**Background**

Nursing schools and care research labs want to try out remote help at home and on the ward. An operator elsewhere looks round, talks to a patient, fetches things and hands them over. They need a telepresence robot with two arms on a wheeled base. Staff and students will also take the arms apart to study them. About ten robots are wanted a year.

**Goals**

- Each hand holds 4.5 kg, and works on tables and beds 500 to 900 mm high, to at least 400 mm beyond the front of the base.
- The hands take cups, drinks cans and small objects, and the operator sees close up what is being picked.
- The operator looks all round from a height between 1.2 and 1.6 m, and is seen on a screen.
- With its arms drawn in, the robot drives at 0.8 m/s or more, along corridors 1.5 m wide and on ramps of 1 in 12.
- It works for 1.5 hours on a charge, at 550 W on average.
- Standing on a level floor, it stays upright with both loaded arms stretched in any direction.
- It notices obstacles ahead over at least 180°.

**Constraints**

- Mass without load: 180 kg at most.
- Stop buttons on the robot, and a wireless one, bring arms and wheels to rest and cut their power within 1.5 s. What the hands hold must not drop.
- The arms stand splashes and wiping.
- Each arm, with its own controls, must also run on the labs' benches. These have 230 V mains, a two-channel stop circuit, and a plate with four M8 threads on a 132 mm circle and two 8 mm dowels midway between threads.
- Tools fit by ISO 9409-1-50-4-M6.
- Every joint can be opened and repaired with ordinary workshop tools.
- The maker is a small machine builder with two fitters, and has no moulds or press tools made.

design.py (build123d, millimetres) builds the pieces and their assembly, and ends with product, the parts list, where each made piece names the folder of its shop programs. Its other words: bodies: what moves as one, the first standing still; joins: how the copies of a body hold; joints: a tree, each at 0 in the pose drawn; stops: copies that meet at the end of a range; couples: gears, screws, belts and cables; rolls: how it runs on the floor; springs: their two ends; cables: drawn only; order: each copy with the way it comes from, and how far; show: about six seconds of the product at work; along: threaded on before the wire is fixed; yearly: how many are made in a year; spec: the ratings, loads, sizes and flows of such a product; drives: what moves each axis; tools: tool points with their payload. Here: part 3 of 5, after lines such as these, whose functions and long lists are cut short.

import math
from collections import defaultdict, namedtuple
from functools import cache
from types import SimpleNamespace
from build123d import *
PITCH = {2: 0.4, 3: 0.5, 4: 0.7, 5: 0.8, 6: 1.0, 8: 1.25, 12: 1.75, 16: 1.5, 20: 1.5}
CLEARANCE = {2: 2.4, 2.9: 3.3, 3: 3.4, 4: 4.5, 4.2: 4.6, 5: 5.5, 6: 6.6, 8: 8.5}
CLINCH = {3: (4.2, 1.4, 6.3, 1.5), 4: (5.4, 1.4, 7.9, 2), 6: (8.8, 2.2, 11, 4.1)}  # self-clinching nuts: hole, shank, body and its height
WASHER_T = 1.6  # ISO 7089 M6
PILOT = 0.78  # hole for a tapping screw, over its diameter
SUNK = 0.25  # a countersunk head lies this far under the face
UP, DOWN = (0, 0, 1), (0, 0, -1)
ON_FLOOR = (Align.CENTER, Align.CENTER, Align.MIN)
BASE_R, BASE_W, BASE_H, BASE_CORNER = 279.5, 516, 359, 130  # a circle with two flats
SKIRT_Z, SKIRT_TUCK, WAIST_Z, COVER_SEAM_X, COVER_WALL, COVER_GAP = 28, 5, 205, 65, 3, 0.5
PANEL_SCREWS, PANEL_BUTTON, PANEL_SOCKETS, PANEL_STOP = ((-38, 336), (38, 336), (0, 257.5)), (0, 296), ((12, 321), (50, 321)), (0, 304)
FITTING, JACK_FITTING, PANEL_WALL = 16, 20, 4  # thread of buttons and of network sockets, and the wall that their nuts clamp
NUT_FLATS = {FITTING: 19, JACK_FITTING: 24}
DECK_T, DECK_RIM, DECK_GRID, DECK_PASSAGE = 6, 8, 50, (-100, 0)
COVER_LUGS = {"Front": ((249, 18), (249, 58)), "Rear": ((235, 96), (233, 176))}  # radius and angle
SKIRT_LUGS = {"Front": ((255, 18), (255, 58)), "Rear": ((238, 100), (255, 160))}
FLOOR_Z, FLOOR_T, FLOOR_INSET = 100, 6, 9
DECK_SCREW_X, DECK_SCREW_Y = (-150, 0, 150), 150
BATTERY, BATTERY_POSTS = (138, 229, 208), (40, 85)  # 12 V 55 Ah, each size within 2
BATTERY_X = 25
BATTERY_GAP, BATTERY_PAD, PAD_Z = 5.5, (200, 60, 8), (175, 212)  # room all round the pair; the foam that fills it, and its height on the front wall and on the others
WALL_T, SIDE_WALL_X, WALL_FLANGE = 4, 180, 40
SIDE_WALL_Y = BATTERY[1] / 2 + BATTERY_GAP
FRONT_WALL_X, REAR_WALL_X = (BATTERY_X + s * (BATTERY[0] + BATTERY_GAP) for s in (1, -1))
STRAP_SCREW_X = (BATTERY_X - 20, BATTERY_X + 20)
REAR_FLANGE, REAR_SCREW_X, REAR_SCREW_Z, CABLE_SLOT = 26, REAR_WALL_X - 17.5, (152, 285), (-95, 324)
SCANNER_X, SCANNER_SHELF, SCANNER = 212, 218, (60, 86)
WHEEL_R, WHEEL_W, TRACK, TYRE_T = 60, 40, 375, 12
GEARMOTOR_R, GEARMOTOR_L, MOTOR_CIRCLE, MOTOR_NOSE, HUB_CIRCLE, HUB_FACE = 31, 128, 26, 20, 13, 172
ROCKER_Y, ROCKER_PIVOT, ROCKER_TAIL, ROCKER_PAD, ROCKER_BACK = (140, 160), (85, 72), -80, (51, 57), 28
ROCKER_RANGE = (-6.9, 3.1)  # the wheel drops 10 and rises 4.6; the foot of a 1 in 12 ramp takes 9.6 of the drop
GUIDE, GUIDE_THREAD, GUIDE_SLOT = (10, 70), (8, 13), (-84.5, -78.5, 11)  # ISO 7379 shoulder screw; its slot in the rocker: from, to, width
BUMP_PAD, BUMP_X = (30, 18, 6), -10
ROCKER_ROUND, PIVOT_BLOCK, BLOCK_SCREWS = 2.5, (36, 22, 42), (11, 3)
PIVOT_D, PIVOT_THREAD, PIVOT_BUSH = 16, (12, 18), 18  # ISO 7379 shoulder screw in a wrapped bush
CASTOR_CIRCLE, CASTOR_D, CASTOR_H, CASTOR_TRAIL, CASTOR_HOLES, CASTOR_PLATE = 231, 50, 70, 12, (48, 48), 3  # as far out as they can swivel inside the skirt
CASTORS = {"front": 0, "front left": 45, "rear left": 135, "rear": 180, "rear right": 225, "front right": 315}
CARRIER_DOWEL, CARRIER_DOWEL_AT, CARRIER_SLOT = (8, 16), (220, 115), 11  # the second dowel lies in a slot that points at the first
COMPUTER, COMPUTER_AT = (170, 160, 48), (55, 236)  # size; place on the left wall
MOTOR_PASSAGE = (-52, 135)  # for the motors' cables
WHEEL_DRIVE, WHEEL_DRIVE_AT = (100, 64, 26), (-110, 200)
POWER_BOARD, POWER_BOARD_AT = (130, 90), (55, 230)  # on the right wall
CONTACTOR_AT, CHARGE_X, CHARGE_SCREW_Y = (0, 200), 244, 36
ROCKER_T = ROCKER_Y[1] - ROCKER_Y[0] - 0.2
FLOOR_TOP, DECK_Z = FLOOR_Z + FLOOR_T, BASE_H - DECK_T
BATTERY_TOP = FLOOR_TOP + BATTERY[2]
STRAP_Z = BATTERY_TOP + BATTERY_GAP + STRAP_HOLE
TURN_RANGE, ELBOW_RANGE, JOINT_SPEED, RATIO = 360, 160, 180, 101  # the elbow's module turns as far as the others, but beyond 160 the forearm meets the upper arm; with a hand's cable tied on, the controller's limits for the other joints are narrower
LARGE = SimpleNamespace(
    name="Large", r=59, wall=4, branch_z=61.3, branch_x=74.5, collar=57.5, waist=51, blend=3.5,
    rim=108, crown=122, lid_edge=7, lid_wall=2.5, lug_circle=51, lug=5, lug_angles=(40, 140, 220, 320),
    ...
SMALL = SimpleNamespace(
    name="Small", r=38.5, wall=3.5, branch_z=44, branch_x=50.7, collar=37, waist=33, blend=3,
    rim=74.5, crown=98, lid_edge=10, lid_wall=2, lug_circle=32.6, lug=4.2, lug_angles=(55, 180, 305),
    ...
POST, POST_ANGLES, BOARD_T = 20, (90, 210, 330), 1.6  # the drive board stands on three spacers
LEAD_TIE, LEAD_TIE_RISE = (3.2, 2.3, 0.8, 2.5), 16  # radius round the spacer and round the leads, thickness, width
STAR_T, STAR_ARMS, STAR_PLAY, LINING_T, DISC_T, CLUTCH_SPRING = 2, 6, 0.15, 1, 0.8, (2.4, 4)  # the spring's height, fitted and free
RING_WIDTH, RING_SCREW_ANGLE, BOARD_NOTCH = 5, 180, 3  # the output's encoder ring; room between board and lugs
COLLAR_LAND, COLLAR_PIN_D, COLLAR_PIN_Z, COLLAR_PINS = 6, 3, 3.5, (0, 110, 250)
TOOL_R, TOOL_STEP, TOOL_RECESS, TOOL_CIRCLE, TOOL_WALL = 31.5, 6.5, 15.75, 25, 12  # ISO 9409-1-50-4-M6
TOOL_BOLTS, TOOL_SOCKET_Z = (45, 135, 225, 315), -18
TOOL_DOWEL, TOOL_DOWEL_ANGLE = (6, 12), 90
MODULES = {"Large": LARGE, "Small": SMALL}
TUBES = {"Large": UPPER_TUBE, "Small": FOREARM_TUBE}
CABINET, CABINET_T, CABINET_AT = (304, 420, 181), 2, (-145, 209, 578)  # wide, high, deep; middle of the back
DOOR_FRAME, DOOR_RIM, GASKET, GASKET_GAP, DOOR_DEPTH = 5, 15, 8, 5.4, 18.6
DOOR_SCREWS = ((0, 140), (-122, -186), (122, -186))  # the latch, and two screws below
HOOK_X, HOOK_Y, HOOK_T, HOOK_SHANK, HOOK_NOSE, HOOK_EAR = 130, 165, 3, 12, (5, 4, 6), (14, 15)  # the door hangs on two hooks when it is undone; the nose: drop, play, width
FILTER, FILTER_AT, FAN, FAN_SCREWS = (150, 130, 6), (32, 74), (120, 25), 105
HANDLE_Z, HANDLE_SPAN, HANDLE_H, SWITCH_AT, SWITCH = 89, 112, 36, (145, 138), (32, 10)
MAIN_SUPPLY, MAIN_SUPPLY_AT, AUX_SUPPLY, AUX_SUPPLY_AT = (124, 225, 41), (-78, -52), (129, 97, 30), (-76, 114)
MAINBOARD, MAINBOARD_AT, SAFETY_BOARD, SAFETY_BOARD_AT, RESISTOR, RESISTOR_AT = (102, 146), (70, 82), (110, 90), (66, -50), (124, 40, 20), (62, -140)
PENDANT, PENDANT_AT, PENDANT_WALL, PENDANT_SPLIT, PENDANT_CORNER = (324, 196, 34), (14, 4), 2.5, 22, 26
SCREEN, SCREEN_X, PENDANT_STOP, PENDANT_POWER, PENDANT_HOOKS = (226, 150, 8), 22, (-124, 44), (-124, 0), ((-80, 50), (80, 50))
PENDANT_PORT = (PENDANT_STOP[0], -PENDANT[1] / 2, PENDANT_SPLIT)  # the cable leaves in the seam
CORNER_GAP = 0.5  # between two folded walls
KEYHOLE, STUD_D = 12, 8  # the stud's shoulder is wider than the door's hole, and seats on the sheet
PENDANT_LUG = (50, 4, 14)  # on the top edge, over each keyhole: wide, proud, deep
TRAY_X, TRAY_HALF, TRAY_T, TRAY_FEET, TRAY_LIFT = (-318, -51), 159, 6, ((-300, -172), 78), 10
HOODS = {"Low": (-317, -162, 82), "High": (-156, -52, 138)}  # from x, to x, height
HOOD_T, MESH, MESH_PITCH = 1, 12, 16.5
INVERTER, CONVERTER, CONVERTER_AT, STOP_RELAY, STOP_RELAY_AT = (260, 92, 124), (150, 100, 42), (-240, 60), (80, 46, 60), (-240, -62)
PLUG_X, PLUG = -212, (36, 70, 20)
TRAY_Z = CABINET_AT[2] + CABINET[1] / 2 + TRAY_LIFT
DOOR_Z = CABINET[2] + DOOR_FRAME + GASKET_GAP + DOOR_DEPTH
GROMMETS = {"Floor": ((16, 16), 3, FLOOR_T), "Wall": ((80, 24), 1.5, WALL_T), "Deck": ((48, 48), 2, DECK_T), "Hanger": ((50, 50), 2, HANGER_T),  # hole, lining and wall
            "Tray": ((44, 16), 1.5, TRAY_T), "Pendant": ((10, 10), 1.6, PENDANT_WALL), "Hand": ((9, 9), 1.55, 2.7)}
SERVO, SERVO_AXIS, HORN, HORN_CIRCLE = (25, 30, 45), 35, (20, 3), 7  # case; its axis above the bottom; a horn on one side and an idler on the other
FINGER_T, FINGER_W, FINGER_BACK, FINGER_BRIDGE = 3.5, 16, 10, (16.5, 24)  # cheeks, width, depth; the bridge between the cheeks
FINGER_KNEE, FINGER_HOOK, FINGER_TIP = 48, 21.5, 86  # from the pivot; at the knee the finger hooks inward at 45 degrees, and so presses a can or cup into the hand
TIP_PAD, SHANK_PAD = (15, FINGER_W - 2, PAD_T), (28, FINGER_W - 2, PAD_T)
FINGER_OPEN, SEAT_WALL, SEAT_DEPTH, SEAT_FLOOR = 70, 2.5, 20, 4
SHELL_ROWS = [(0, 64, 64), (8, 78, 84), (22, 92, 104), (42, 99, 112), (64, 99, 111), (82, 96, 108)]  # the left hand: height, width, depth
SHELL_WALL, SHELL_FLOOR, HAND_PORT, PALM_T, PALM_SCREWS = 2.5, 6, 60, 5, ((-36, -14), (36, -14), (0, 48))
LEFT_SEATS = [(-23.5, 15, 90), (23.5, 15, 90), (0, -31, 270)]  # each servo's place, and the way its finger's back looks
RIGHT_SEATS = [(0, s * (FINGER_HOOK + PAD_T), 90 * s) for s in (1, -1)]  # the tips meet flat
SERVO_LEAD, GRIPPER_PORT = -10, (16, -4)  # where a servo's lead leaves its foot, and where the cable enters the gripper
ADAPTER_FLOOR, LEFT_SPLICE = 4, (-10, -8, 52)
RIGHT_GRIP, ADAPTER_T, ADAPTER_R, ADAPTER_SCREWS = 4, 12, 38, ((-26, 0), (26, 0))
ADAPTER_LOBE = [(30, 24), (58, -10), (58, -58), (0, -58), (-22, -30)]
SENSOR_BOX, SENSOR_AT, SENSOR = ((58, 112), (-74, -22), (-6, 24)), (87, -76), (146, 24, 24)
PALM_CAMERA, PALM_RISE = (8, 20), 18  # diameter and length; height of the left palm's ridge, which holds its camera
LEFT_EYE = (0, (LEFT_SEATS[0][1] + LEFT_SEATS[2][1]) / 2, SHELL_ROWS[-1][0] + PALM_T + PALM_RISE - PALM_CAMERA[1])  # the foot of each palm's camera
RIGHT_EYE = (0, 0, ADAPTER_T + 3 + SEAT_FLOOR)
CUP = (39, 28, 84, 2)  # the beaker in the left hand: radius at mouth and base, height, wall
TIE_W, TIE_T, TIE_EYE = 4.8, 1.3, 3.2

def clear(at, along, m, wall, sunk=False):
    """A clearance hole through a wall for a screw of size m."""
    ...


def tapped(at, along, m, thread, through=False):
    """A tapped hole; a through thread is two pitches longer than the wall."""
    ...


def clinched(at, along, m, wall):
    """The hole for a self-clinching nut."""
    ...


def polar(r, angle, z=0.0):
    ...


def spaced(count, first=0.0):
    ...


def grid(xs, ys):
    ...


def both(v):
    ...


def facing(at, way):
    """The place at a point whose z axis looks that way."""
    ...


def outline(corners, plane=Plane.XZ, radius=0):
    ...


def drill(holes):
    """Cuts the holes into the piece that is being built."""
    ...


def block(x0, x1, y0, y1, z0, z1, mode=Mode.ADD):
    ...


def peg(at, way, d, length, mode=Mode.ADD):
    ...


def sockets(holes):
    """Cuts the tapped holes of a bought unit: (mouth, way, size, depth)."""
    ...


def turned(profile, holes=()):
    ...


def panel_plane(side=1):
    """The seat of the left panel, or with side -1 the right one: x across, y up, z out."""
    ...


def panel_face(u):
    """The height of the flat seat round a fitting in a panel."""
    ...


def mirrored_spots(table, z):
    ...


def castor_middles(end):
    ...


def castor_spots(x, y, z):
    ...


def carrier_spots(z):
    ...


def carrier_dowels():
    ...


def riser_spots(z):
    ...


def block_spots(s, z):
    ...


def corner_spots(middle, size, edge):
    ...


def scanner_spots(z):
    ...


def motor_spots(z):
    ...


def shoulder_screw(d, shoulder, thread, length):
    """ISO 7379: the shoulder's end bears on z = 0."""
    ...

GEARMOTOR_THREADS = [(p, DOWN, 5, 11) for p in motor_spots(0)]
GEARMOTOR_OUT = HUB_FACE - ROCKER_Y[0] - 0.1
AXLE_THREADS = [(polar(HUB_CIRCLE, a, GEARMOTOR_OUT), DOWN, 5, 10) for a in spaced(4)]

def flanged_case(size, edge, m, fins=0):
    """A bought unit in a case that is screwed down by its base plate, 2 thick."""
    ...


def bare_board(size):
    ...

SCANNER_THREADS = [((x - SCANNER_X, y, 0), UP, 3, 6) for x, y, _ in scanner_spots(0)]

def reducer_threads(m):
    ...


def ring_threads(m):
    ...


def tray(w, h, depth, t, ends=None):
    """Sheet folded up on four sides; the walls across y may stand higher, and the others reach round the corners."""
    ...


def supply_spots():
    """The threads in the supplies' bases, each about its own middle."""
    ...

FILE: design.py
def make_door_gasket():
    w, h, _ = CABINET
    with BuildPart() as gasket:
        with BuildSketch():
            Rectangle(w, h)
            Rectangle(w - 16, h - 16, mode=Mode.SUBTRACT)
        extrude(amount=GASKET)
    return gasket.part


def door_holes():
    """The door's face lies on z = 0, with its rim above."""
    return [clinched((-PENDANT_AT[0] - x, PENDANT_AT[1] + y, 0), UP, 4, CABINET_T) for x, y in PENDANT_HOOKS]


def make_door(drilled=True):
    with BuildPart() as door:
        add(tray(*CABINET[:2], DOOR_DEPTH, CABINET_T))
        drill([clear((x, y, 0), UP, 5, CABINET_T) for x, y in DOOR_SCREWS] + (door_holes() if drilled else []))
    return door.part


def make_door_hook():
    """Its root stands on the inside of the door at x = 0; its shank lies over an ear of the frame, y = 0, and its nose hangs behind it."""
    drop, play, width = HOOK_NOSE
    throat = DOOR_Z - CABINET_T - CABINET[2] + play
    with BuildPart() as hook:
        extrude(outline([(0, 0.5), (throat, 0.5), (throat, -drop, 1), (throat + width, -drop, 2), (throat + width, HOOK_SHANK, 2), (0, HOOK_SHANK)], Plane.XY), HOOK_T / 2, both=True)
    return hook.part


def make_door_latch():
    with BuildPart() as latch:
        revolve(outline([(0, -10), (2.5, -10), (2.5, 0), (14, 0), (14, 3, 1.5), (0, 3)]), Axis.Z)
        with Locations((0, 0, 3)):
            Box(14, 3, 4, mode=Mode.SUBTRACT)
    return latch.part


def make_filter_grille():
    """Louvres over the fan's filter mat; it lies on z = 0."""
    w, d, h = FILTER
    with BuildPart() as grille:
        with BuildSketch():
            RectangleRounded(w, d, 4)
        extrude(amount=h)
        chamfer(grille.faces().sort_by(Axis.Z)[-1].edges(), 1.5)
        with GridLocations(1, 7, 1, 13):
            Box(w - 24, 3.5, 2 * h, mode=Mode.SUBTRACT)
        for x, y in grid(both(FAN_SCREWS / 2), both(FAN_SCREWS / 2)):
            peg((x, y, 3), UP, 8.4, h, Mode.SUBTRACT)
            peg((x, y, 0), UP, CLEARANCE[4], h, Mode.SUBTRACT)
    return grille.part


FAN_THREADS = [((x, y, 0), DOWN, 4, 12) for x, y in grid(both(FAN_SCREWS / 2), both(FAN_SCREWS / 2))]


def make_fan():
    size, depth = FAN
    with BuildPart() as fan:
        with BuildSketch():
            RectangleRounded(size, size, 6)
            Circle(size / 2 - 2.2, mode=Mode.SUBTRACT)
            Circle(21)
        extrude(amount=-depth)
        with Locations((0, 0, -depth + 1.5)):
            for turn in (45, 135):
                Box(size - 2, 4, 3, rotation=(0, 0, turn))
        with Locations((0, 0, -11)), PolarLocations(37, 7):
            Box(38, 26, 1.2, rotation=(32, 0, 0))
        sockets(FAN_THREADS)
    return fan.part


HANDLE_THREADS = [((x, 0, 0), UP, 5, 10) for x in both(HANDLE_SPAN / 2)]


def make_handle():
    with BuildPart() as handle:
        with BuildSketch(Plane.XZ):
            RectangleRounded(HANDLE_SPAN + 18, 2 * HANDLE_H, 24)
            RectangleRounded(HANDLE_SPAN - 18, 2 * HANDLE_H - 24, 10, mode=Mode.SUBTRACT)
        extrude(amount=10, both=True)
        fillet(handle.faces().filter_by(Axis.Y).edges(), 4)
        split(bisect_by=Plane.XY)
        sockets(HANDLE_THREADS)
    return handle.part


def make_mains_switch():
    w, h = SWITCH
    with BuildPart() as switch:
        Box(w + 6, h + 3, 2, align=ON_FLOOR)
        block(-w / 2, w / 2, -h / 2, h / 2, -20, 0)
        extrude(outline([(-10, 2), (10, 2), (10, 5.5), (0, 3)]), h / 2 - 1.5, both=True)
    return switch.part


def supply_case(size, spots, m):
    w, d, h = size
    with BuildPart() as case:
        Box(w, d, h, align=ON_FLOOR)
        block(-w / 2 + 2, w / 2 - 2, -d / 2, -d / 2 + 15, 16, h, Mode.SUBTRACT)  # the row of terminals
        with Locations((0, 8, h)), GridLocations(1, 9, 1, 7):
            Box(w - 30, 4, 2, mode=Mode.SUBTRACT)
        sockets([((x, y, 0), UP, m, 5) for x, y in spots])
    return case.part


def make_main_supply():
    return supply_case(MAIN_SUPPLY, supply_spots()[0], 4)


def make_logic_supply():
    return supply_case(AUX_SUPPLY, supply_spots()[1], 3)


def make_mainboard():
    with BuildPart() as board:
        add(bare_board(MAINBOARD))
        block(-35, 35, -30, 40, BOARD_T, 22)  # heat sink
        with Locations((0, 5, 22)), GridLocations(7, 1, 9, 1):
            Box(4, 80, 28, mode=Mode.SUBTRACT)
        for x in (-26, -6, 14):  # network and USB sockets
            block(x, x + 16, -MAINBOARD[1] / 2, -MAINBOARD[1] / 2 + 21, BOARD_T, 16)
    return board.part


def make_safety_board():
    return bare_board(SAFETY_BOARD)


def make_brake_resistor():
    return flanged_case(RESISTOR, 5, 4, fins=5)


def pendant_body(inset):
    w, h, d = PENDANT
    with BuildPart() as body:
        with BuildSketch(Plane.XY.offset(inset)):
            RectangleRounded(w - 2 * inset, h - 2 * inset, PENDANT_CORNER - inset)
        extrude(amount=d - 2 * inset)
        fillet(body.faces().sort_by(Axis.Z)[-1].edges(), 8 - inset)
        chamfer(body.faces().sort_by(Axis.Z)[0].edges(), 12 - 0.6 * inset)
    return body.part


def pendant_spots():
    return corner_spots((0, 0), PENDANT, 22)


def make_pendant_back():
    (wide, proud, deep), edge = PENDANT_LUG, PENDANT[1] / 2
    with BuildPart() as back:
        add(pendant_body(0))
        with BuildSketch():
            with Locations(*[(x, edge + proud) for x, _ in PENDANT_HOOKS]):
                RectangleRounded(wide, deep + proud, 3, align=(Align.CENTER, Align.MAX))
        extrude(amount=deep)
        add(pendant_body(PENDANT_WALL), mode=Mode.SUBTRACT)
        split(bisect_by=Plane.XY.offset(PENDANT_SPLIT), keep=Keep.BOTTOM)
        for x, y in pendant_spots():
            peg((x, y, 1), UP, 11, PENDANT_SPLIT - 1)
            peg((x, y, 0), UP, 6.5, PENDANT_SPLIT - 3, Mode.SUBTRACT)
            peg((x, y, 0), UP, CLEARANCE[2.9], PENDANT_SPLIT, Mode.SUBTRACT)
        with BuildSketch():  # keyholes
            for x, y in PENDANT_HOOKS:
                with Locations((x, y - KEYHOLE / 2 - 0.15)):
                    SlotCenterToCenter(KEYHOLE, STUD_D + 0.3, rotation=90)
                with Locations((x, y - KEYHOLE)):
                    Circle(0.8 * STUD_D + 0.4)
        extrude(amount=PENDANT_WALL, mode=Mode.SUBTRACT)
        peg(PENDANT_PORT, (0, 1, 0), GROMMETS["Pendant"][0][0], 8, Mode.SUBTRACT)
    return back.part


def make_pendant_front():
    w, h, d = PENDANT
    with BuildPart() as front:
        add(pendant_body(0))
        add(pendant_body(PENDANT_WALL), mode=Mode.SUBTRACT)
        split(bisect_by=Plane.XY.offset(PENDANT_SPLIT), keep=Keep.TOP)
        for x, y in pendant_spots():
            peg((x, y, PENDANT_SPLIT), UP, 8, d - PENDANT_SPLIT - 1)
            peg((x, y, PENDANT_SPLIT), UP, PILOT * 2.9, 9, Mode.SUBTRACT)
        with BuildSketch(Plane.XY.offset(d - PENDANT_WALL)):  # a rib round the screen locates it and keeps the face flat
            with Locations((SCREEN_X, 0)):
                Rectangle(SCREEN[0] + 5.6, SCREEN[1] + 5.6)
                Rectangle(SCREEN[0] + 0.6, SCREEN[1] + 0.6, mode=Mode.SUBTRACT)
        extrude(amount=-8)
        with Locations((SCREEN_X, 0, d)):
            Box(SCREEN[0] - 12, SCREEN[1] - 12, 3 * PENDANT_WALL, mode=Mode.SUBTRACT)
        for x, y in (PENDANT_STOP, PENDANT_POWER):
            peg((x, y, d), DOWN, FITTING + 0.3, 5, Mode.SUBTRACT)
        peg(PENDANT_PORT, (0, 1, 0), GROMMETS["Pendant"][0][0], 8, Mode.SUBTRACT)
    return front.part


def make_touch_screen():
    w, h, d = SCREEN
    with BuildPart() as screen:
        block(-w / 2, w / 2, -h / 2, h / 2, -d, 0)
        block(-w / 2 + 6.8, w / 2 - 6.8, -h / 2 + 6.8, h / 2 - 6.8, 0, 1.5)
        block(-50, 50, -35, 35, -d - 6, -d)  # its controller
    return screen.part


def make_earth_stud():
    with BuildPart() as stud:
        Cylinder(2.75, 1, align=ON_FLOOR)
        Cylinder(2, 10, align=ON_FLOOR)
        with BuildSketch(Plane.XY.offset(4)):
            RegularPolygon(3.5, 6, major_radius=False)
        extrude(amount=3.2)
    return stud.part


def make_pendant_stud():
    return shoulder_screw(STUD_D, PENDANT_WALL + 0.5, 4, 4)


# ================================================================ Power units
def hood_screws(name, s):
    x0, x1, _ = HOODS[name]
    return [(x, s * TRAY_HALF, TRAY_Z + TRAY_T / 2) for x in (x0 + 14, x1 - 14)]


def unit_places():
    """Inverter, converter and stop relay on the tray, each with its size."""
    top = TRAY_Z + TRAY_T
    return [("Inverter", Pos(sum(HOODS["High"][:2]) / 2, 0, top) * Rot(0, 0, 90), INVERTER), ("Converter", Pos(*CONVERTER_AT, top) * Rot(0, 0, 90), CONVERTER), ("Stop relay", Pos(*STOP_RELAY_AT, top), STOP_RELAY)]


def plug_spots(z):
    return [(PLUG_X, -TRAY_HALF + y, z) for y in (10, 24)]


def tray_slots():
    return [Pos(-179, -30) * Rot(0, 0, 90), *(Pos(sum(HOODS["High"][:2]) / 2, y) for y in both(TRAY_HALF - 15))]


def tray_holes():
    top = TRAY_Z + TRAY_T
    return ([clear((x, y, top), DOWN, 4, TRAY_T) for x, y in grid(TRAY_FEET[0], both(TRAY_FEET[1]))] + [tapped(p, DOWN, 4, TRAY_T, through=True) for p in plug_spots(top)]
            + [tapped(spot(place, (x, y, 0)), DOWN, 4, TRAY_T, through=True) for _, place, size in unit_places() for x, y in corner_spots((0, 0), size, 5)]
            + [tapped(p, (0, -s, 0), 3, 7) for name in HOODS for s in (1, -1) for p in hood_screws(name, s)])


def make_power_tray(drilled=True):
    with BuildPart() as plate:
        block(*TRAY_X, -TRAY_HALF, TRAY_HALF, TRAY_Z, TRAY_Z + TRAY_T)
        with BuildSketch(Plane.XY.offset(TRAY_Z)):  # for cables
            with Locations(*tray_slots()):
                SlotOverall(*GROMMETS["Tray"][0])
        extrude(amount=TRAY_T, mode=Mode.SUBTRACT)
        if drilled:
            drill(tray_holes())
    return plate.part

def hood(name):
    """A perforated hood, lying on its top; its ends reach down over the edge of the tray."""
    x0, x1, high = HOODS[name]
    w, d = x1 - x0, 2 * (TRAY_HALF + HOOD_T)
    count = lambda length: int((length - 12 - MESH) / MESH_PITCH) + 1
    with BuildPart() as piece:
        add(tray(w, d, high, HOOD_T, ends=high + TRAY_T))
        for plane, across, along, reach in ((Plane.XY, w, d, 2), (Plane.XZ.shift_origin((0, 0, high / 2)), w, high, d), (Plane.YZ.shift_origin((0, 0, high / 2)), d, high, w)):
            with Locations(plane), GridLocations(MESH_PITCH, MESH_PITCH, count(across), count(along)):
                Box(MESH, MESH, 2 * reach, mode=Mode.SUBTRACT)
        if name == "Low":
            u = PLUG_X - (x0 + x1) / 2
            block(u - PLUG[0] / 2 - 3, u + PLUG[0] / 2 + 3, d / 2 - 3, d / 2 + 1, high - PLUG[2] - 9, high + TRAY_T, Mode.SUBTRACT)
        else:  # the rear wall ends just below the top of the low hood
            block(-w / 2 - 1, -w / 2 + HOOD_T + CORNER_GAP / 2, -d, d, high - HOODS["Low"][2] + 6, high + 1, Mode.SUBTRACT)
        drill([clear((x - (x0 + x1) / 2, s * d / 2, high + TRAY_T / 2), (0, -s, 0), 3, HOOD_T) for s in (1, -1) for x, _, _ in hood_screws(name, s)])
    return piece.part


def make_low_hood():
    return hood("Low")


def make_high_hood():
    return hood("High")


def make_inverter():
    return flanged_case(INVERTER, 5, 4, fins=7)


def make_converter():
    return flanged_case(CONVERTER, 5, 4, fins=9)


def make_stop_relay():
    return flanged_case(STOP_RELAY, 5, 4)


def make_power_plug():
    """A two-pole battery connector; its tail lies on z = 0 and its mouth looks to -y."""
    w, length, h = PLUG
    with BuildPart() as plug:
        block(-w / 2, w / 2, 32 - length, 32, 0, h)
        fillet(plug.edges().filter_by(Axis.Y), 3)
        for x in both(w / 4):
            block(x - 6, x + 6, 32 - length, 50 - length, 4, h - 4, Mode.SUBTRACT)
        drill([clear((0, y + TRAY_HALF, h), DOWN, 4, h) for _, y, _ in plug_spots(0)])
    return plug.part


# ================================================================ Hands
SERVO_THREADS = [((x, 0, -SERVO_AXIS), UP, 3, 5) for x in both(7)]
HORN_THREADS = [((x, s * (SERVO[1] / 2 + HORN[1]), z), (0, -s, 0), 3, HORN[1]) for s in (1, -1) for x, z, _ in [polar(HORN_CIRCLE, a) for a in spaced(4, 45)]]


def make_servo():
    """Its axis is y; the finger closes toward -x."""
    w, d, h = SERVO
    with BuildPart() as case:
        block(-w / 2, w / 2, -d / 2, d / 2, -SERVO_AXIS, h - SERVO_AXIS)
        fillet(case.edges().filter_by(Axis.Y), 3)
        peg((0, -d / 2, 0), (0, 1, 0), 6.1, d, Mode.SUBTRACT)
        peg((0, -3.05, 0), (0, 1, 0), 10.1, 6.1, Mode.SUBTRACT)
        sockets(SERVO_THREADS)
    return case.part


def make_servo_horn():
    """Output shaft, horn and idler."""
    y = SERVO[1] / 2
    with BuildPart() as horn:
        peg((0, -y - 1, 0), (0, 1, 0), 6, 2 * y + 2)
        peg((0, -3, 0), (0, 1, 0), 10, 6)
        for s in (1, -1):
            peg((0, s * (y + 0.1), 0), (0, s, 0), HORN[0], HORN[1] - 0.1)
        sockets(HORN_THREADS)
    return horn.part


def make_finger():
    """A fork over both sides of the servo carries the bowed finger."""
    (low, high), y, top = FINGER_BRIDGE, SERVO[1] / 2 + HORN[1], FINGER_KNEE + FINGER_HOOK
    with BuildPart() as finger:
        inner = [(0, low), (0, FINGER_KNEE), (-FINGER_HOOK, top), (-FINGER_HOOK, FINGER_TIP, 0.5)]
        extrude(outline([*inner, (6 - FINGER_HOOK, FINGER_TIP, 2), (8 - FINGER_HOOK, top + 4), (FINGER_BACK, FINGER_KNEE + 4, 3), (FINGER_BACK, low)]), FINGER_W / 2, both=True)
        block(0, FINGER_BACK, -y, y, low, high)
        with BuildSketch(Plane.XZ.offset(y), Plane.XZ.offset(-y - FINGER_T)):
            Circle(HORN[0] / 2 + 0.5)
            Polygon((FINGER_BACK, 0), (FINGER_BACK, high), (0, high), (-HORN[0] / 2, 3), align=None)
        extrude(amount=FINGER_T)
        drill([clear(Vector(at) - Vector(way) * FINGER_T, way, m, FINGER_T) for at, way, m, _ in HORN_THREADS])
    return finger.part


def pad_places():
    """The middle of each rubber pad on a finger's inner side, its z axis looking off the finger."""
    flat = lambda x, z: Plane((x, 0, z), UP, (-1, 0, 0)).location
    return [("Shank pad", flat(0, FINGER_KNEE - 1.5 - SHANK_PAD[0] / 2)), ("Shank pad", Pos(0, 0, FINGER_KNEE) * Rot(0, -45, 0) * flat(0, 1.5 + SHANK_PAD[0] / 2)),
            ("Finger pad", flat(-FINGER_HOOK, FINGER_TIP - 1 - TIP_PAD[0] / 2))]


def seat_place(x, y, turn, z):
    return Pos(x, y, z) * Rot(0, 0, turn)


def servo_seats(seats, z):
    """Adds a pocket for each servo, its floor at z."""
    w, d, _ = SERVO
    for mode, grow, z0, z1 in ((Mode.ADD, SEAT_WALL, z - SEAT_FLOOR, z + SEAT_DEPTH), (Mode.SUBTRACT, 0.2, z, z + SEAT_DEPTH)):
        with BuildSketch(*[seat_place(*seat, z0) for seat in seats], mode=Mode.PRIVATE) as pockets:
            RectangleRounded(w + 2 * grow, d + 2 * grow, 1.5 * grow)
        extrude(pockets.sketch, z1 - z0, dir=UP, mode=mode)
    drill([clear(spot(seat_place(*seat, z), (x, 0, 0)), DOWN, 3, SEAT_FLOOR) for seat in seats for (x, _, _), *_ in SERVO_THREADS])
    for seat in seats:
        peg(spot(seat_place(*seat, z), (0, SERVO_LEAD, 0)), DOWN, 3.5, SEAT_FLOOR + 3, Mode.SUBTRACT)


def shell_body(inset):
    with BuildPart() as body:
        for z, w, d in SHELL_ROWS:
            with BuildSketch(Plane.XY.offset(z)):
                RectangleRounded(w - 2 * inset, d - 2 * inset, 0.47 * w - inset)
        loft()
    return body.part


def tool_spots(z):
    return [polar(TOOL_CIRCLE, a, z) for a in TOOL_BOLTS]


def dowel_hole():
    """Cuts the hole for the tool flange's dowel, so that a hand goes on one way only."""
    d, length = TOOL_DOWEL
    peg(polar(TOOL_CIRCLE, TOOL_DOWEL_ANGLE), UP, d + 0.1, length / 2 + 1, Mode.SUBTRACT)


def make_hand_shell():
    top = SHELL_ROWS[-1][0]
    with BuildPart() as shell:
        add(shell_body(0))
        with BuildPart(mode=Mode.SUBTRACT):
            add(shell_body(SHELL_WALL))
            split(bisect_by=Plane.XY.offset(SHELL_FLOOR))
            for x, y in PALM_SCREWS:  # bosses for the palm
                with BuildSketch(Plane.XY.offset(top - 12)):
                    with Locations(Location((x, y), math.degrees(math.atan2(y, x))) * Pos(10, 0)):
                        SlotCenterToCenter(20, 8)
                extrude(amount=12, mode=Mode.SUBTRACT)
        peg((0, 0, 0), DOWN, 2 * TOOL_RECESS - 0.4, 4)
        peg(polar(TOOL_CIRCLE, TOOL_DOWEL_ANGLE, SHELL_FLOOR), UP, 11, 3.5)
        dowel_hole()
        for x, y in PALM_SCREWS:
            peg((x, y, top), DOWN, PILOT * 2.9, 10, Mode.SUBTRACT)
        drill([clear(p, DOWN, 6, SHELL_FLOOR) for p in tool_spots(SHELL_FLOOR)])
        peg((-30, 0, HAND_PORT), (-1, 0, 0), GROMMETS["Hand"][0][0], 30, Mode.SUBTRACT)  # for the cable
    return shell.part


def camera_seat(foot):
    """Cuts the seat of a palm's camera, and the hole for its lead."""
    d, length = PALM_CAMERA
    peg(foot, UP, d + 0.1, length + 1, Mode.SUBTRACT)
    peg(foot, DOWN, 3.5, SEAT_FLOOR + 1, Mode.SUBTRACT)


def make_palm_camera():
    """It stands on z = 0 and looks up."""
    d, length = PALM_CAMERA
    return turned([(0, 0), (d / 2, 0), (d / 2, length, 0.3), (d / 2 - 1.5, length), (d / 2 - 1.5, length - 0.5), (0, length - 0.5)])


def make_hand_palm():
    top, w, d = SHELL_ROWS[-1]
    with BuildPart() as palm:
        with BuildSketch(Plane.XY.offset(top)):
            RectangleRounded(w, d, 0.47 * w)
        extrude(amount=PALM_T)
        chamfer(palm.faces().sort_by(Axis.Z)[-1].edges(), 2)
        with BuildSketch(Plane.XY.offset(top + PALM_T)):
            with Locations((0, (LEFT_SEATS[0][1] + LEFT_SEATS[2][1]) / 2)):
                RectangleRounded(60, 19, 7)
        extrude(amount=PALM_RISE, taper=10)
        servo_seats(LEFT_SEATS, top + PALM_T - SEAT_DEPTH)
        drill([clear((x, y, top + PALM_T), DOWN, 2.9, PALM_T) for x, y in PALM_SCREWS])
        camera_seat(LEFT_EYE)
    return palm.part


def sensor_box_spots(x):
    return [(x, y, ADAPTER_T / 2) for y in (-32, -50)]


def make_tool_adapter():
    with BuildPart() as adapter:
        with BuildSketch():
            Circle(ADAPTER_R)
            add(outline([(0, 0), *ADAPTER_LOBE[::-1]], Plane.XY, 3))
        extrude(amount=ADAPTER_T)
        peg((0, 0, 0), DOWN, 2 * TOOL_RECESS - 0.4, 4)
        dowel_hole()
        for p in tool_spots(ADAPTER_FLOOR):
            peg(p, UP, 13, ADAPTER_T, Mode.SUBTRACT)
        drill([clear(p, DOWN, 6, ADAPTER_FLOOR) for p in tool_spots(ADAPTER_FLOOR)])
        for x, y in ADAPTER_SCREWS:
            peg((x, y, ADAPTER_T), DOWN, PILOT * 4.2, ADAPTER_T, Mode.SUBTRACT)
        for p in sensor_box_spots(SENSOR_BOX[0][0]):
            peg(p, (-1, 0, 0), PILOT * 4.2, 12, Mode.SUBTRACT)
    return adapter.part


def make_gripper_body():
    with BuildPart() as body:
        with Locations((0, 0, ADAPTER_T)):
            Cylinder(ADAPTER_R - 1, SEAT_FLOOR + 3, align=ON_FLOOR)
        servo_seats(RIGHT_SEATS, ADAPTER_T + 3 + SEAT_FLOOR)
        with BuildSketch(Plane.XY.offset(ADAPTER_T)):
            SlotOverall(69, 40, rotation=90)
        extrude(amount=3, mode=Mode.SUBTRACT)
        peg((*GRIPPER_PORT, ADAPTER_T), UP, 4, SEAT_FLOOR + 3, Mode.SUBTRACT)
        drill([clear((x, y, ADAPTER_T + SEAT_FLOOR + 3), DOWN, 4.2, SEAT_FLOOR + 3) for x, y in ADAPTER_SCREWS])
        block(-7, 7, -9, 9, RIGHT_EYE[2] - 1, RIGHT_EYE[2] + PALM_CAMERA[1])  # between the servos' pockets, for the camera
        camera_seat(RIGHT_EYE)
    return body.part


def sensor_spots(z):
    return [(SENSOR_AT[0] + dx, SENSOR_BOX[1][0] + 5, z) for dx in both(17)]


def make_sensor_box():
    """It stands beside the adapter and carries the depth camera; screws go in through its open side."""
    (x0, x1), (y0, y1), (z0, z1) = SENSOR_BOX
    with BuildPart() as box:
        block(x0, x1, y0, y1, z0, z1)
        fillet(box.edges().filter_by(Axis.X), 3)
        block(x0 + 4, x1, y0 + 12, y1 - 3, z0 + 3, z1 - 3, Mode.SUBTRACT)
        drill([clear(p, (1, 0, 0), 4.2, 4) for p in sensor_box_spots(x0)] + [clear(p, UP, 3, z1 - z0) for p in sensor_spots(z0)])
    return box.part


SENSOR_THREADS = [((x - SENSOR_AT[0], y - SENSOR_AT[1], 0), UP, 3, 6) for x, y, _ in sensor_spots(0)]


def make_depth_camera():
    w, h, d = SENSOR
    with BuildPart() as camera:
        with BuildSketch():
            RectangleRounded(w, h, 7)
        extrude(amount=d)
        for x in (-45, -12, 12, 45):
            peg((x, 0, d), DOWN, 11, 1, Mode.SUBTRACT)
        sockets(SENSOR_THREADS)
    return camera.part


def cup_profile():
    mouth, foot, high, wall = CUP
    return [(mouth - wall, 0), (mouth, 0), (mouth, 20), (foot, high), (0, high), (0, high - wall), (foot - wall, high - wall), (mouth - wall, 20)]


def make_beaker():
    return turned(cup_profile())


# ================================================================ Cable ties
def tie_eye(m):
    return TUBES[m.name][0] / 2 + TIE_T + TIE_EYE


def eyed_tie(r, eye, t, width, lock):
    """A strap round a tube or post, with an eye for cables toward +x; lock is the way that its head looks."""
    with BuildPart() as tie:
        with BuildSketch():
            Circle(r + t)
            with Locations((r + t + eye, 0)):
                Circle(eye + t)
                Circle(eye, mode=Mode.SUBTRACT)
            with Locations(Rot(0, 0, lock) * Pos(r + 1.5 * t, 0)):
                Rectangle(1.25 * width, 1.45 * width)
            Circle(r, mode=Mode.SUBTRACT)
        extrude(amount=width / 2, both=True)
    return tie.part


def make_tie(m):
    return eyed_tie(TUBES[m.name][0] / 2, TIE_EYE, TIE_T, TIE_W, 180)


def make_lead_tie():
    return eyed_tie(*LEAD_TIE, 90)


# ================================================================ Where each copy stands, what carries it, and when it goes in
pieces, places, bodies = {}, defaultdict(list), {"base": []}
joins, joints, couples, drives, stops, springs, cables, tools, order = ([] for _ in range(9))
SCREWS = {"Cap": "ISO4762 M", "Button": "ISO7380 M", "Sunk": "ISO10642 M", "Tapping": "TAPPING "}
ALU, SATIN, PAINTED_STEEL = "aluminium 6061-T6", "satin aluminium", "#4b4a48 paint"


def made(name, material, finish, **more):
    pieces[name] = {"folder": name.lower().replace(" ", "_"), "material": material, "finish": finish, **more}


def bought(name, sold_as, material, finish, grams, holes=(), **more):
    """holes: its threads as (mouth, way, size, depth); a negative size is a stud."""
    threads = [{"male": m < 0, "d": abs(m), "pitch": PITCH[abs(m)], "from": list(at), "to": list(Vector(at) + Vector(way) * depth)} for at, way, m, depth in holes]
    pieces[name] = {"bought": sold_as, "material": material, "finish": finish, "grams": grams, **({"threads": threads} if threads else {}), **more}


def spot(place, at=(0, 0, 0)):
    return [round(v, 4) for v in (place * Pos(*at)).position]


def heading(place, way=UP):
    return [round(v, 6) for v in (place * Pos(*way)).position - place.position]


def copies(name, shape):
    return [place * shape for place in places[name]]


def stand(name, place, body):
    """One more copy of a piece; gives its name."""
    places[name].append(place)
    bodies.setdefault(body, []).append(f"{name}-{len(places[name])}")
    return bodies[body][-1]


class Bench:
    """One stage of assembly: a frame, the body that its pieces belong to, and their steps."""

    def __init__(self, frame, body, steps=None):
        self.frame, self.body, self.steps = frame, body, [] if steps is None else steps

    def at(self, place, body=None):
        return Bench(self.frame * place, body or self.body, self.steps)

    def aside(self, place=Location(), body=None):
        return Bench(self.frame * place, body or self.body)

    def step(self, names, way, travel):
        self.steps.append({"put": names, "from": heading(self.frame, way), "travel": travel} if self.steps else {"put": names})
        return names

    def thread_in(self, names, *moves):
        """A step with several straight moves, from its place outward."""
        self.steps.append({"put": names, "path": [heading(self.frame, move) for move in moves]})

    def put(self, name, way=UP, travel=60, place=Location(), body=None):
        return self.step([stand(name, self.frame * place, body or self.body)], way, travel)[0]

    def many(self, name, spots, way=UP, travel=60):
        return self.step([stand(name, self.frame * place, self.body) for place in spots], way, travel)

    def in_place(self, name, how, place=Location()):
        """A ring or tie that is opened or tied round its seat."""
        self.steps.append({"put": [stand(name, self.frame * place, self.body)], "in_place": how})
        return self.steps[-1]["put"][0]

    def unit(self, parts, way=UP, travel=60, place=Location()):
        """The parts of one bought unit, each with its body."""
        return self.step([stand(name, self.frame * place, body or self.body) for name, body in parts], way, travel)

    def fit(self, title, group, way=UP, travel=60):
        self.steps.append({"group": title, "steps": group.steps})
        self.steps.append({"put": ["@" + title], "from": heading(self.frame, way), "travel": travel})

    def screws(self, kind, d, length, seats, way=UP, finish="black steel"):
        """Screws whose heads bear at seats and look that way."""
        name = f"{kind} screw {'' if kind == 'Tapping' else 'M'}{d}x{length}"
        pieces.setdefault(name, {"bought": f"{SCREWS[kind]}{d}x{length}", "finish": finish})
        return self.many(name, [facing(seat, way) for seat in seats], way, length + 2)

    def washers(self, seats, way=UP):
        """M6 washers on plastic; gives the seats on top of them."""
        pieces["Washer"] = {"bought": "ISO7089 M6"}
        self.many("Washer", [facing(seat, way) for seat in seats], way, 10)
        return [Vector(seat) + Vector(way) * WASHER_T for seat in seats]

    def clinch(self, m, seats, way, sheet):
        """Self-clinching nuts, pressed into a sheet from the side that looks that way."""
        name, (_, shank, _, high) = f"Clinch nut M{m}", CLINCH[m]
        bought(name, f"self-clinching nut M{m}, shank {shank}, hardened", "alloy steel", "zinc steel", round(m ** 3 / 90, 1), [((0, 0, high), DOWN, m, high + shank)])
        join("press", *[(nut, sheet) for nut in self.many(name, [facing(seat, way) for seat in seats], way, 5)])

    def grommets(self, name, spots, way=UP):
        (length, width), _, wall = GROMMETS[name]
        hole = f"slot of {length} x {width}" if length > width else f"hole of {width}"
        bought(f"{name} grommet", f"rubber grommet for a {hole}, wall {wall}", "rubber NBR", "black rubber", round(length * (wall + 6) / 100, 1))
        self.many(f"{name} grommet", spots, way, wall + 10)

    def standoffs(self, d, length, stud, seats, way=UP):
        name, deep = f"Standoff M{d}x{length}", min(2.4 * d, length - 1.5)
        bought(name, f"hexagon standoff M{d} x {length}, male-female, stud {stud}", "brass", "nickel", round(0.02 * d * d * length, 1), [((0, 0, 0), DOWN, -d, stud), ((0, 0, length), DOWN, d, deep)])
        return self.many(name, [facing(seat, way) for seat in seats], way, stud + 2)

    def hinge(self, name, on, moves, at=(0, 0, 0), axis=UP, **more):
        joints.append({"name": name, "type": "hinge", "on": on, "moves": moves, "at": spot(self.frame, at), "axis": heading(self.frame, axis), **more})

    def via(self, *points):
        """Points of a cable on this body: (point, way)."""
        return [[self.body, spot(self.frame, at), heading(self.frame, Vector(way).normalized())] for at, way in points]


def cable(d, finish, through):
    cables.append({"d": d, "finish": finish, "through": through})


def lay(d, finish, *stretches):
    """A cable through points; each stretch is a bench and its points. It runs smoothly from one to the next."""
    points = [(bench.body, Vector(spot(bench.frame, p))) for bench, *row in stretches for p in row]
    legs = [(b - a).normalized() for (_, a), (_, b) in zip(points, points[1:])]
    ways = [legs[0], *((a + b).normalized() for a, b in zip(legs, legs[1:])), legs[-1]]
    cable(d, finish, [[body, [round(v, 2) for v in at], [round(v, 4) for v in way]] for (body, at), way in zip(points, ways)])


def join(how, *pairs):
    joins.extend([a, b, how] for a, b in pairs)


# ---------------------------------------------------------------- Base
WHITE, CHARCOAL = "#ece7de paint", "#303032 paint"
for end, side in grid(("Front", "Rear"), ("left", "right")):
    made(f"{end} {side} cover", "PA12", WHITE)
    made(f"{end} {side} skirt", "PA12", CHARCOAL)
for name in ("Floor plate", "Side wall", "Front wall", "Rear wall", "Battery strap", "Castor carrier"):
    made(name, "mild steel S235", "black paint")
made("Deck", "aluminium 5052-H32", "#5c5a62 paint")
made("Connector panel", "PA12", CHARCOAL)
made("Stop panel", "PA12", CHARCOAL)
made("Pivot block", "steel C45", "bright steel")
made("Rocker", ALU, SATIN)
made("Wheel hub", ALU, SATIN)
made("Castor riser", ALU, SATIN)
made("Wheel spring", "spring steel", "black steel")
made("Bump pad", "rubber NBR", "black rubber")
made("Battery pad", "foam", "black foam")
made("Power board", "FR4", "green")
GEARMOTOR, CASTOR = "geared servo motor 24 V 200 W, 12 to 1, 8 N m, with 6 N m brake, encoder and output flange", "robot castor, swivelling, top plate 60 x 60, tread 50 x 25, trail 12, 70 high, 100 kg"
bought("Gearmotor", GEARMOTOR, "steel and aluminium", "black", 1700, GEARMOTOR_THREADS)
bought("Gearmotor output", GEARMOTOR, "steel", "bright steel", 170, [(at, way, m, depth - 0.5) for at, way, m, depth in AXLE_THREADS])
bought("Tyre", "press-on polyurethane tyre 120 x 40, bore 96, on a steel band", "polyurethane on steel", "dark grey plastic", 330)
bought("Castor plate", CASTOR, "zinc steel", "zinc steel", 105)
bought("Castor fork", CASTOR, "zinc steel", "zinc steel", 150)
bought("Castor wheel", CASTOR, "polyurethane on aluminium", "grey plastic", 87)
bought("Pivot bush", "wrapped bush 16 x 18 x 20, bronze with PTFE", "bronze", "bronze", 8)
bought("Pivot screw", "shoulder screw ISO 7379, 16 x 20, M12", "alloy steel", "black steel", 82, [((0, 0, 0), DOWN, -PIVOT_THREAD[0], PIVOT_THREAD[1])])
bought("Spring guide", "shoulder screw ISO 7379, 10 x 70, M8", "alloy steel", "black steel", 57, [((0, 0, 0), DOWN, -GUIDE_THREAD[0], GUIDE_THREAD[1])])
bought("Battery", "sealed lead-acid battery 12 V 55 Ah, 229 x 138 x 208", "lead in ABS", "dark grey plastic", 17000)
bought("Computer", "fanless computer 24 V 60 W with network switch, wireless link and inertial unit", "aluminium", "black", 1500)
bought("Wheel drive", "brushless servo drive 24 V, 15 A, 30 A peak, with brake output, and two-channel safe torque off with feedback contact", "aluminium", "blue", 220)
bought("Contactor", "DC contactor 24 V coil, 150 A, with a 125 A main fuse and a 50 A branch fuse at its battery stud", "plastic and copper", "black plastic", 330)
bought("Charge contact", "docking charge contact, 2 poles, 30 V 20 A, with blocking diode", "plastic and copper", "black plastic", 45)
bought("Scanner", "planar laser scanner 24 V 4 W, 220 degrees, 25 m", "aluminium and polycarbonate", "black", 250, SCANNER_THREADS)
FITTING_THREAD = [((0, 0, 0), DOWN, -FITTING, 14)]
bought("Power button", "lit push button 16 mm, latching, 24 V 2 A", "plastic", "#bcd8f5 plastic", 8, FITTING_THREAD)
bought("Network socket", "panel socket RJ45, M20", "plastic", "white plastic", 9, [((0, 0, 0), DOWN, -JACK_FITTING, 14)])
bought("Stop button", "emergency stop 16 mm, 2 NC, 24 V 3 A, twist to release", "plastic", "#e0502e plastic", 18, FITTING_THREAD)
NUTS = {FITTING: "Panel nut", JACK_FITTING: "Socket nut"}
for thread, name in NUTS.items():
    bought(name, f"thin nut M{thread} for panel fittings, {NUT_FLATS[thread]} across flats", "brass", "nickel", thread / 4, [((0, 0, 0), DOWN, thread, 4)])


def build_wheel(base, side, s):
    """A drive wheel on its sprung rocker; s is 1 on the left."""
    rocker, wheel, middle = f"{side} rocker", f"{side} wheel", s * sum(ROCKER_Y) / 2
    out, pivot = (0, s, 0), (ROCKER_PIVOT[0], middle, ROCKER_PIVOT[1])
    base.put("Pivot block", DOWN, 20, Pos(ROCKER_PIVOT[0], s * (ROCKER_Y[0] - PIVOT_BLOCK[1] / 2), FLOOR_Z) * Rot(0, 0, 90 - 90 * s))
    base.screws("Cap", 6, 16, block_spots(s, FLOOR_TOP))
    bump = base.put("Bump pad", DOWN, 10, Pos(BUMP_X, middle, FLOOR_Z) * Rot(180, 0, 0))
    join("glue", (bump, "Floor plate-1"))
    arm = base.aside(body=rocker)
    plate = arm.put("Rocker", place=Pos(0, middle, WHEEL_R) * Rot(90, 0, 0))
    join("press", (arm.put("Pivot bush", out, 25, facing(pivot, out)), plate))
    axle = arm.at(Plane((0, s * (ROCKER_Y[0] + 0.1), WHEEL_R), (1, 0, 0), out).location)
    motor = axle.unit([("Gearmotor", None), ("Gearmotor output", wheel)], DOWN, 45)
    axle.screws("Cap", 5, 30, motor_spots(ROCKER_T))
    rim = axle.aside(Pos(0, 0, GEARMOTOR_OUT), wheel)
    hub = rim.put("Wheel hub")
    tyre = rim.put("Tyre", place=Pos(0, 0, TRACK / 2 - WHEEL_W / 2 - HUB_FACE))
    join("press", (tyre, hub))
    axle.fit(wheel, rim, UP, 20)
    axle.at(Location(), wheel).screws("Cap", 5, 16, [polar(HUB_CIRCLE, a, GEARMOTOR_OUT + 8) for a in spaced(4)])
    spring = arm.put("Wheel spring", place=Pos(ROCKER_TAIL, middle, ROCKER_PAD[1]))
    base.fit(rocker, arm, DOWN, 60)
    base.put("Pivot screw", out, 40, facing((ROCKER_PIVOT[0], s * ROCKER_Y[0], ROCKER_PIVOT[1]), out))
    guide = base.put("Spring guide", DOWN, 85, facing((ROCKER_TAIL, middle, FLOOR_Z), DOWN))
    base.hinge(rocker, "base", rocker, pivot, (0, 1, 0), range=list(ROCKER_RANGE))
    base.hinge(wheel, rocker, wheel, (0, s * TRACK / 2, WHEEL_R), (0, 1, 0))
    stops.extend({"joint": rocker, "at": angle, "between": [plate, other]} for angle, other in zip(ROCKER_RANGE, (guide, bump)))
    springs.append({"copy": spring, "from": [rocker, [ROCKER_TAIL, middle, ROCKER_PAD[1]]], "to": ["base", [ROCKER_TAIL, middle, FLOOR_Z]]})
    drives.append({"joint": wheel, "by": motor, "rated": 8, "peak": 20, "speed": 1700, "brake": True})
    x, y = MOTOR_PASSAGE
    base.grommets("Floor", [Pos(x, s * y, FLOOR_TOP)])
    cable(7, "black rubber", arm.via(((-GEARMOTOR_R + 2, s * 60, WHEEL_R), (-1, 0, 0)), ((x, s * 100, 66), (0, s, 0.2)))
          + base.via(((x, s * y, FLOOR_Z - 2), UP), ((x, s * y, FLOOR_TOP + 2), UP), ((-85, s * y, WHEEL_DRIVE_AT[1] - WHEEL_DRIVE[1] / 2), UP)))
    return [wheel, tyre]


def build_castor_seats(base):
    carrier = base.aside()
    plate = carrier.put("Castor carrier")
    join("press", *[(dowel, plate) for dowel in carrier.many("Dowel 8x16", [Pos(x, y, FLOOR_TOP - CARRIER_DOWEL[1]) for x, y in carrier_dowels()], travel=12)])
    base.fit("castor carrier", carrier, DOWN, 20)
    base.screws("Sunk", 6, 35, carrier_spots(CASTOR_H + SUNK), DOWN)
    base.many("Castor riser", [Pos(x, y, CASTOR_H) for x, y in castor_middles("rear")], DOWN, 20)
    base.screws("Sunk", 6, 35, riser_spots(CASTOR_H + SUNK), DOWN)


def build_castor(base, where):
    title = f"{where} castor"
    top, axle = base.at(Pos(polar(CASTOR_CIRCLE, CASTORS[where], CASTOR_H))), (-CASTOR_TRAIL, 0, CASTOR_D / 2 - CASTOR_H)
    top.unit([("Castor plate", None), ("Castor fork", title)], DOWN, 20)
    wheel = stand("Castor wheel", top.frame * Pos(axle) * Rot(90, 0, 0), title + " wheel")
    top.steps[-1]["put"].append(wheel)
    top.screws("Button", 6, 14, castor_spots(0, 0, -CASTOR_PLATE), DOWN, "zinc steel")
    top.hinge(title, "base", title)
    top.hinge(title + " wheel", title, title + " wheel", axle, (0, 1, 0))
    return [title + " wheel", wheel]


def screw_down(bench, name, size, edge, m, length):
    bench.put(name, travel=30)
    bench.screws("Cap", m, length, [(x, y, 2) for x, y in corner_spots((0, 0), size, edge)])


def mount_board(bench, name, size, stud):
    spots = corner_spots((0, 0), size, 5)
    bench.standoffs(3, 8 + stud - 4, stud, [(x, y, 0) for x, y in spots])
    board = bench.put(name, travel=20, place=Pos(0, 0, 8 + stud - 4))
    bench.screws("Button", 3, 6, [(x, y, 8 + stud - 4 + BOARD_T) for x, y in spots])
    return board


def panel_fitting(bench, name, at, wall, thread=FITTING):
    bench.put(name, travel=30, place=Pos(at))
    bench.put(NUTS[thread], DOWN, 40, Pos(at) * Pos(0, 0, -wall))


def pad_wall(bench, wall, at, along, way):
    join("glue", (bench.put("Battery pad", way, 10, Plane(at, along, way).location), wall))


def build_base():
    base = Bench(Location(), "base", order)
    floor = base.put("Floor plate")
    sides = base.many("Side wall", [Location(), Rot(0, 0, 180)], travel=20)
    front = base.put("Front wall", travel=260)
    join("weld", *[(wall, floor) for wall in [*sides, front]], *grid([front], sides))
    outside = SIDE_WALL_Y + WALL_T
    on_wall = lambda s, at: base.at(Plane((at[0], s * outside, at[1]), (-s, 0, 0), (0, s, 0)).location)
    for s, wall in zip((1, -1), sides):
        base.clinch(6, [(x, s * DECK_SCREW_Y, DECK_Z - WALL_T) for x in DECK_SCREW_X], DOWN, wall)
        on_wall(s, (s * CABLE_SLOT[0], CABLE_SLOT[1])).grommets("Wall", [Location()])
        pad_wall(base, wall, (BATTERY_X, s * SIDE_WALL_Y, PAD_Z[1]), (1, 0, 0), (0, -s, 0))
    pad_wall(base, front, (FRONT_WALL_X, 0, PAD_Z[0]), (0, 1, 0), (-1, 0, 0))
    base.put("Scanner", place=Pos(SCANNER_X, 0, SCANNER_SHELF))
    base.screws("Cap", 3, 8, scanner_spots(SCANNER_SHELF - WALL_T), DOWN)
    build_castor_seats(base)
    wheels = [build_wheel(base, "right", -1), build_wheel(base, "left", 1)] + [build_castor(base, where) for where in CASTORS]
    for turn in (0, 180):
        base.put("Battery", (-1, 0, 0), 450, Pos(BATTERY_X, 0, FLOOR_TOP) * Rot(0, 0, turn) * Pos(BATTERY[0] / 2, 0, 0))
    rear, strap = base.aside(), base.aside(Pos(BATTERY_X, 0, BATTERY_TOP + BATTERY_GAP))
    pad_wall(rear, rear.put("Rear wall"), (REAR_WALL_X, 0, PAD_Z[1]), (0, 1, 0), (1, 0, 0))
    base.fit("rear wall", rear, (-1, 0, 0), 160)
    pad_wall(strap, strap.put("Battery strap"), (0, 0, 0), (0, 1, 0), DOWN)
    base.fit("battery strap", strap)
    for s in (1, -1):
        base.screws("Button", 4, 8, [(x, s * outside, z) for x, z in grid(STRAP_SCREW_X, [STRAP_Z]) + grid([REAR_SCREW_X], REAR_SCREW_Z)], (0, s, 0))
        screw_down(on_wall(s, WHEEL_DRIVE_AT), "Wheel drive", WHEEL_DRIVE, 5, 4, 6)
    screw_down(on_wall(1, COMPUTER_AT), "Computer", COMPUTER, 6, 4, 6)
    mount_board(on_wall(-1, POWER_BOARD_AT), "Power board", POWER_BOARD, 4)
    relay = base.at(Plane((REAR_WALL_X - WALL_T, *CONTACTOR_AT), (0, -1, 0), (-1, 0, 0)).location)
    relay.put("Contactor", travel=20)
    relay.screws("Button", 4, 8, [(x, 0, 4) for x in both(34)])
    base.put("Charge contact", (1, 0, 0), 40, Pos(CHARGE_X, 0, FLOOR_TOP))
    base.screws("Cap", 5, 12, [(CHARGE_X, y, FLOOR_TOP + 6) for y in both(CHARGE_SCREW_Y)])
    quarters = [(end, side, s, ((1 if end == "Front" else -1), s, 0)) for end in ("Front", "Rear") for side, s in (("left", 1), ("right", -1))]
    for end, side, s, way in quarters:
        base.put(f"{end} {side} skirt", Vector(way).normalized(), 60)
        base.screws("Cap", 5, 12, [polar(r, s * a, FLOOR_TOP + 6) for r, a in SKIRT_LUGS[end]])
    base.put("Deck", travel=20)
    base.screws("Sunk", 6, 14, [(x, y, BASE_H - SUNK) for x, y in grid(DECK_SCREW_X, both(DECK_SCREW_Y))])
    base.grommets("Deck", [Pos(*DECK_PASSAGE, BASE_H)])
    for end, side, s, way in quarters:
        if end == "Front":
            base.put(f"{end} {side} cover", Vector(way).normalized(), 90)
            continue
        cover = base.aside()
        cover.put(f"{end} {side} cover")
        face = cover.at(panel_plane(s).location)
        plate = face.aside()
        plate.put("Stop panel" if s > 0 else "Connector panel")
        for name, (u, z), thread in [("Stop button", PANEL_STOP, FITTING)] if s > 0 else [("Power button", PANEL_BUTTON, FITTING), *[("Network socket", p, JACK_FITTING) for p in PANEL_SOCKETS]]:
            panel_fitting(plate, name, (u, z, panel_face(u)), PANEL_WALL, thread)
        face.fit(f"{side} panel", plate, UP, 45)
        face.screws("Tapping", 2.9, 9.5, [(u, z, -COVER_WALL) for u, z in PANEL_SCREWS], DOWN)
        base.fit(f"{side} rear cover", cover, Vector(way).normalized(), 90)
    base.screws("Tapping", 4.2, 16, mirrored_spots(COVER_LUGS, BASE_H))
    return wheels


# ---------------------------------------------------------------- Arms
CAST_GREY, LID_BLUE = "#8b8680 paint", "#a9d1e8 paint"
for m in MODULES.values():
    n, flex, ring, spline, cam, stack, coils, magnets = m.name, *m.grams
    reducer, motor = f"strain wave reducer, hat type {m.size}, high-torque series, {RATIO} to 1, {m.rated} N m on average, with sealed crossed roller bearing", f"frameless torque motor {m.motor}, 48 V"
    made(f"{n} housing", "aluminium A356", CAST_GREY)
    made(f"{n} lid", "PA12", LID_BLUE)
    made(f"{n} lid seal", "foam", "light grey foam")
    made(f"{n} slide ring", "PTFE", "grey plastic")
    for part in ("output flange", "output shaft", "adapter plate", "motor cup", "collar", "tube"):
        made(f"{n} {part}", ALU, SATIN)
    made(f"{n} motor shaft", "alloy steel 42CrMo4", "bright steel")
    made(f"{n} brake hub", "steel C45", "bright steel")
    made(f"{n} brake star", "stainless steel 304", "stainless steel")
    made(f"{n} drive board", "FR4", "green")
    bought(f"{n} flat ring", f"flat sealing ring {2 * m.collar:g} x {m.ring:g} x {m.ring_wall}, NBR", "rubber NBR", "black rubber", round(m.collar * m.ring / 55))
    bought(f"{n} flexspline", reducer, "alloy steel", "bright steel", flex)
    bought(f"{n} output bearing", reducer, "bearing steel", "grey steel", ring)
    bought(f"{n} circular spline", reducer, "bearing steel", "bright steel", spline, reducer_threads(m))
    bought(f"{n} wave generator", reducer, "bearing steel", "bright steel", cam)
    bought(f"{n} stator", motor, "laminated silicon steel", "steel", stack)
    bought(f"{n} windings", motor, "copper, potted", "copper", coils)
    bought(f"{n} rotor", motor, "steel ring with neodymium magnets", "nickel", magnets)
    pieces[f"{n} bearing inner"], pieces[f"{n} bearing outer"] = {"bought": f"BEARING {m.bearing}"}, {"bought": f"BEARING {m.bearing}"}
    bought(f"{n} wave spring", f"wave spring washer for a {2 * m.seat[1]:g} bearing, free height 2", "spring steel", "black steel", round(m.seat[1] / 25, 1))
    bought(f"{n} code disc", f"optical encoder disc {2 * m.disc} x {2 * m.clutch[0]}, 1024 lines", "aluminium", "chrome", round(m.disc / 15, 1))
    bought(f"{n} friction ring", f"clutch friction washer {2 * m.clutch[1]} x {2 * m.clutch[0]} x {LINING_T}, dry", "phenolic laminate", "brown", round(m.clutch[1] / 20, 1))
    bought(f"{n} clutch spring", f"wave spring for a shaft of {2 * m.clutch[0]}, free height {CLUTCH_SPRING[1]}, {m.clutch_force} N at {CLUTCH_SPRING[0]}", "spring steel", "black steel", round(m.clutch_force / 70, 1))
    bought(f"{n} circlip", f"shaft circlip DIN 471 {2 * m.clutch[0]} x {m.circlip.t}, groove {m.circlip.groove} x {m.circlip.t + 0.1:g}", "spring steel", "black steel", m.circlip.grams, flexible=True)
    bought(f"{n} shaft seal", f"rotary shaft seal {2 * m.seal[0]:g} x {2 * m.seal[1]:g} x {m.seal[2]}, single lip, NBR on a steel ring", "rubber NBR", "black rubber", round(m.seal[1] / 8, 1))
    for race in ("inner", "outer"):
        bought(f"{n} pilot {race}", f"thin section ball bearing {2 * m.pilot[0]:g} x {2 * m.pilot[1]:g} x {m.pilot[2]}, sealed", "bearing steel", "bright steel", round(m.pilot[0] / 5, 1))
    bought(f"{n} encoder ring", f"magnetic absolute encoder ring on a hub, bore {2 * m.tube[1]:g}, 17 bit", "ferrite on aluminium", "black", m.tube[1], ring_threads(m))
made("Foot", ALU, SATIN)
made("Elbow", "aluminium A356", CAST_GREY)
made("Tool flange", ALU, SATIN)
SOLENOID = "tubular pull solenoid 48 V, 2 W to pull and 0.3 W to hold, with return spring and locking pin, stroke 3.5"
bought("Brake solenoid", SOLENOID, "steel", "zinc steel", 5, [((0, 0, 0), DOWN, -4, 4)])
bought("Brake pin", SOLENOID, "hardened steel", "bright steel", 0.5)

bought("Optical read head", "reflective encoder head with counter and one-wire serial output, surface-mount, 3.3 V, gap 1 to 2", "epoxy", "black plastic", 0.2)
bought("Magnetic read head", "absolute encoder head with one-wire serial output, surface-mount, 3.3 V, gap 0.3 to 1.5", "epoxy", "black plastic", 0.2)
made("Tool board", "FR4", "green")
bought("Blanking plug", "rubber blanking plug for a hole of 12", "rubber NBR", "black rubber", 1.2)
bought("Tool socket", "panel socket M8, 8 pins, 30 V 1.5 A", "brass", "nickel", 4, [((0, 0, 0), DOWN, -8, 7)])
pieces["Gland"] = {"bought": "GLAND M16", "finish": "black plastic"}
for d, length in ((8, 16), TOOL_DOWEL, (COLLAR_PIN_D, LARGE.collar_pin), (COLLAR_PIN_D, SMALL.collar_pin)):
    pieces[f"Dowel {d}x{length}"] = {"bought": f"ISO2338 {d}x{length}"}
pieces["Set screw M3x5"] = {"bought": f"ISO4026 M3x{RING_WIDTH}", "finish": "black steel"}
bought("Lead tie", "nylon strap 2.5 wide with cable eye, for a spacer of 5.5", "PA6", "black plastic", 0.1)
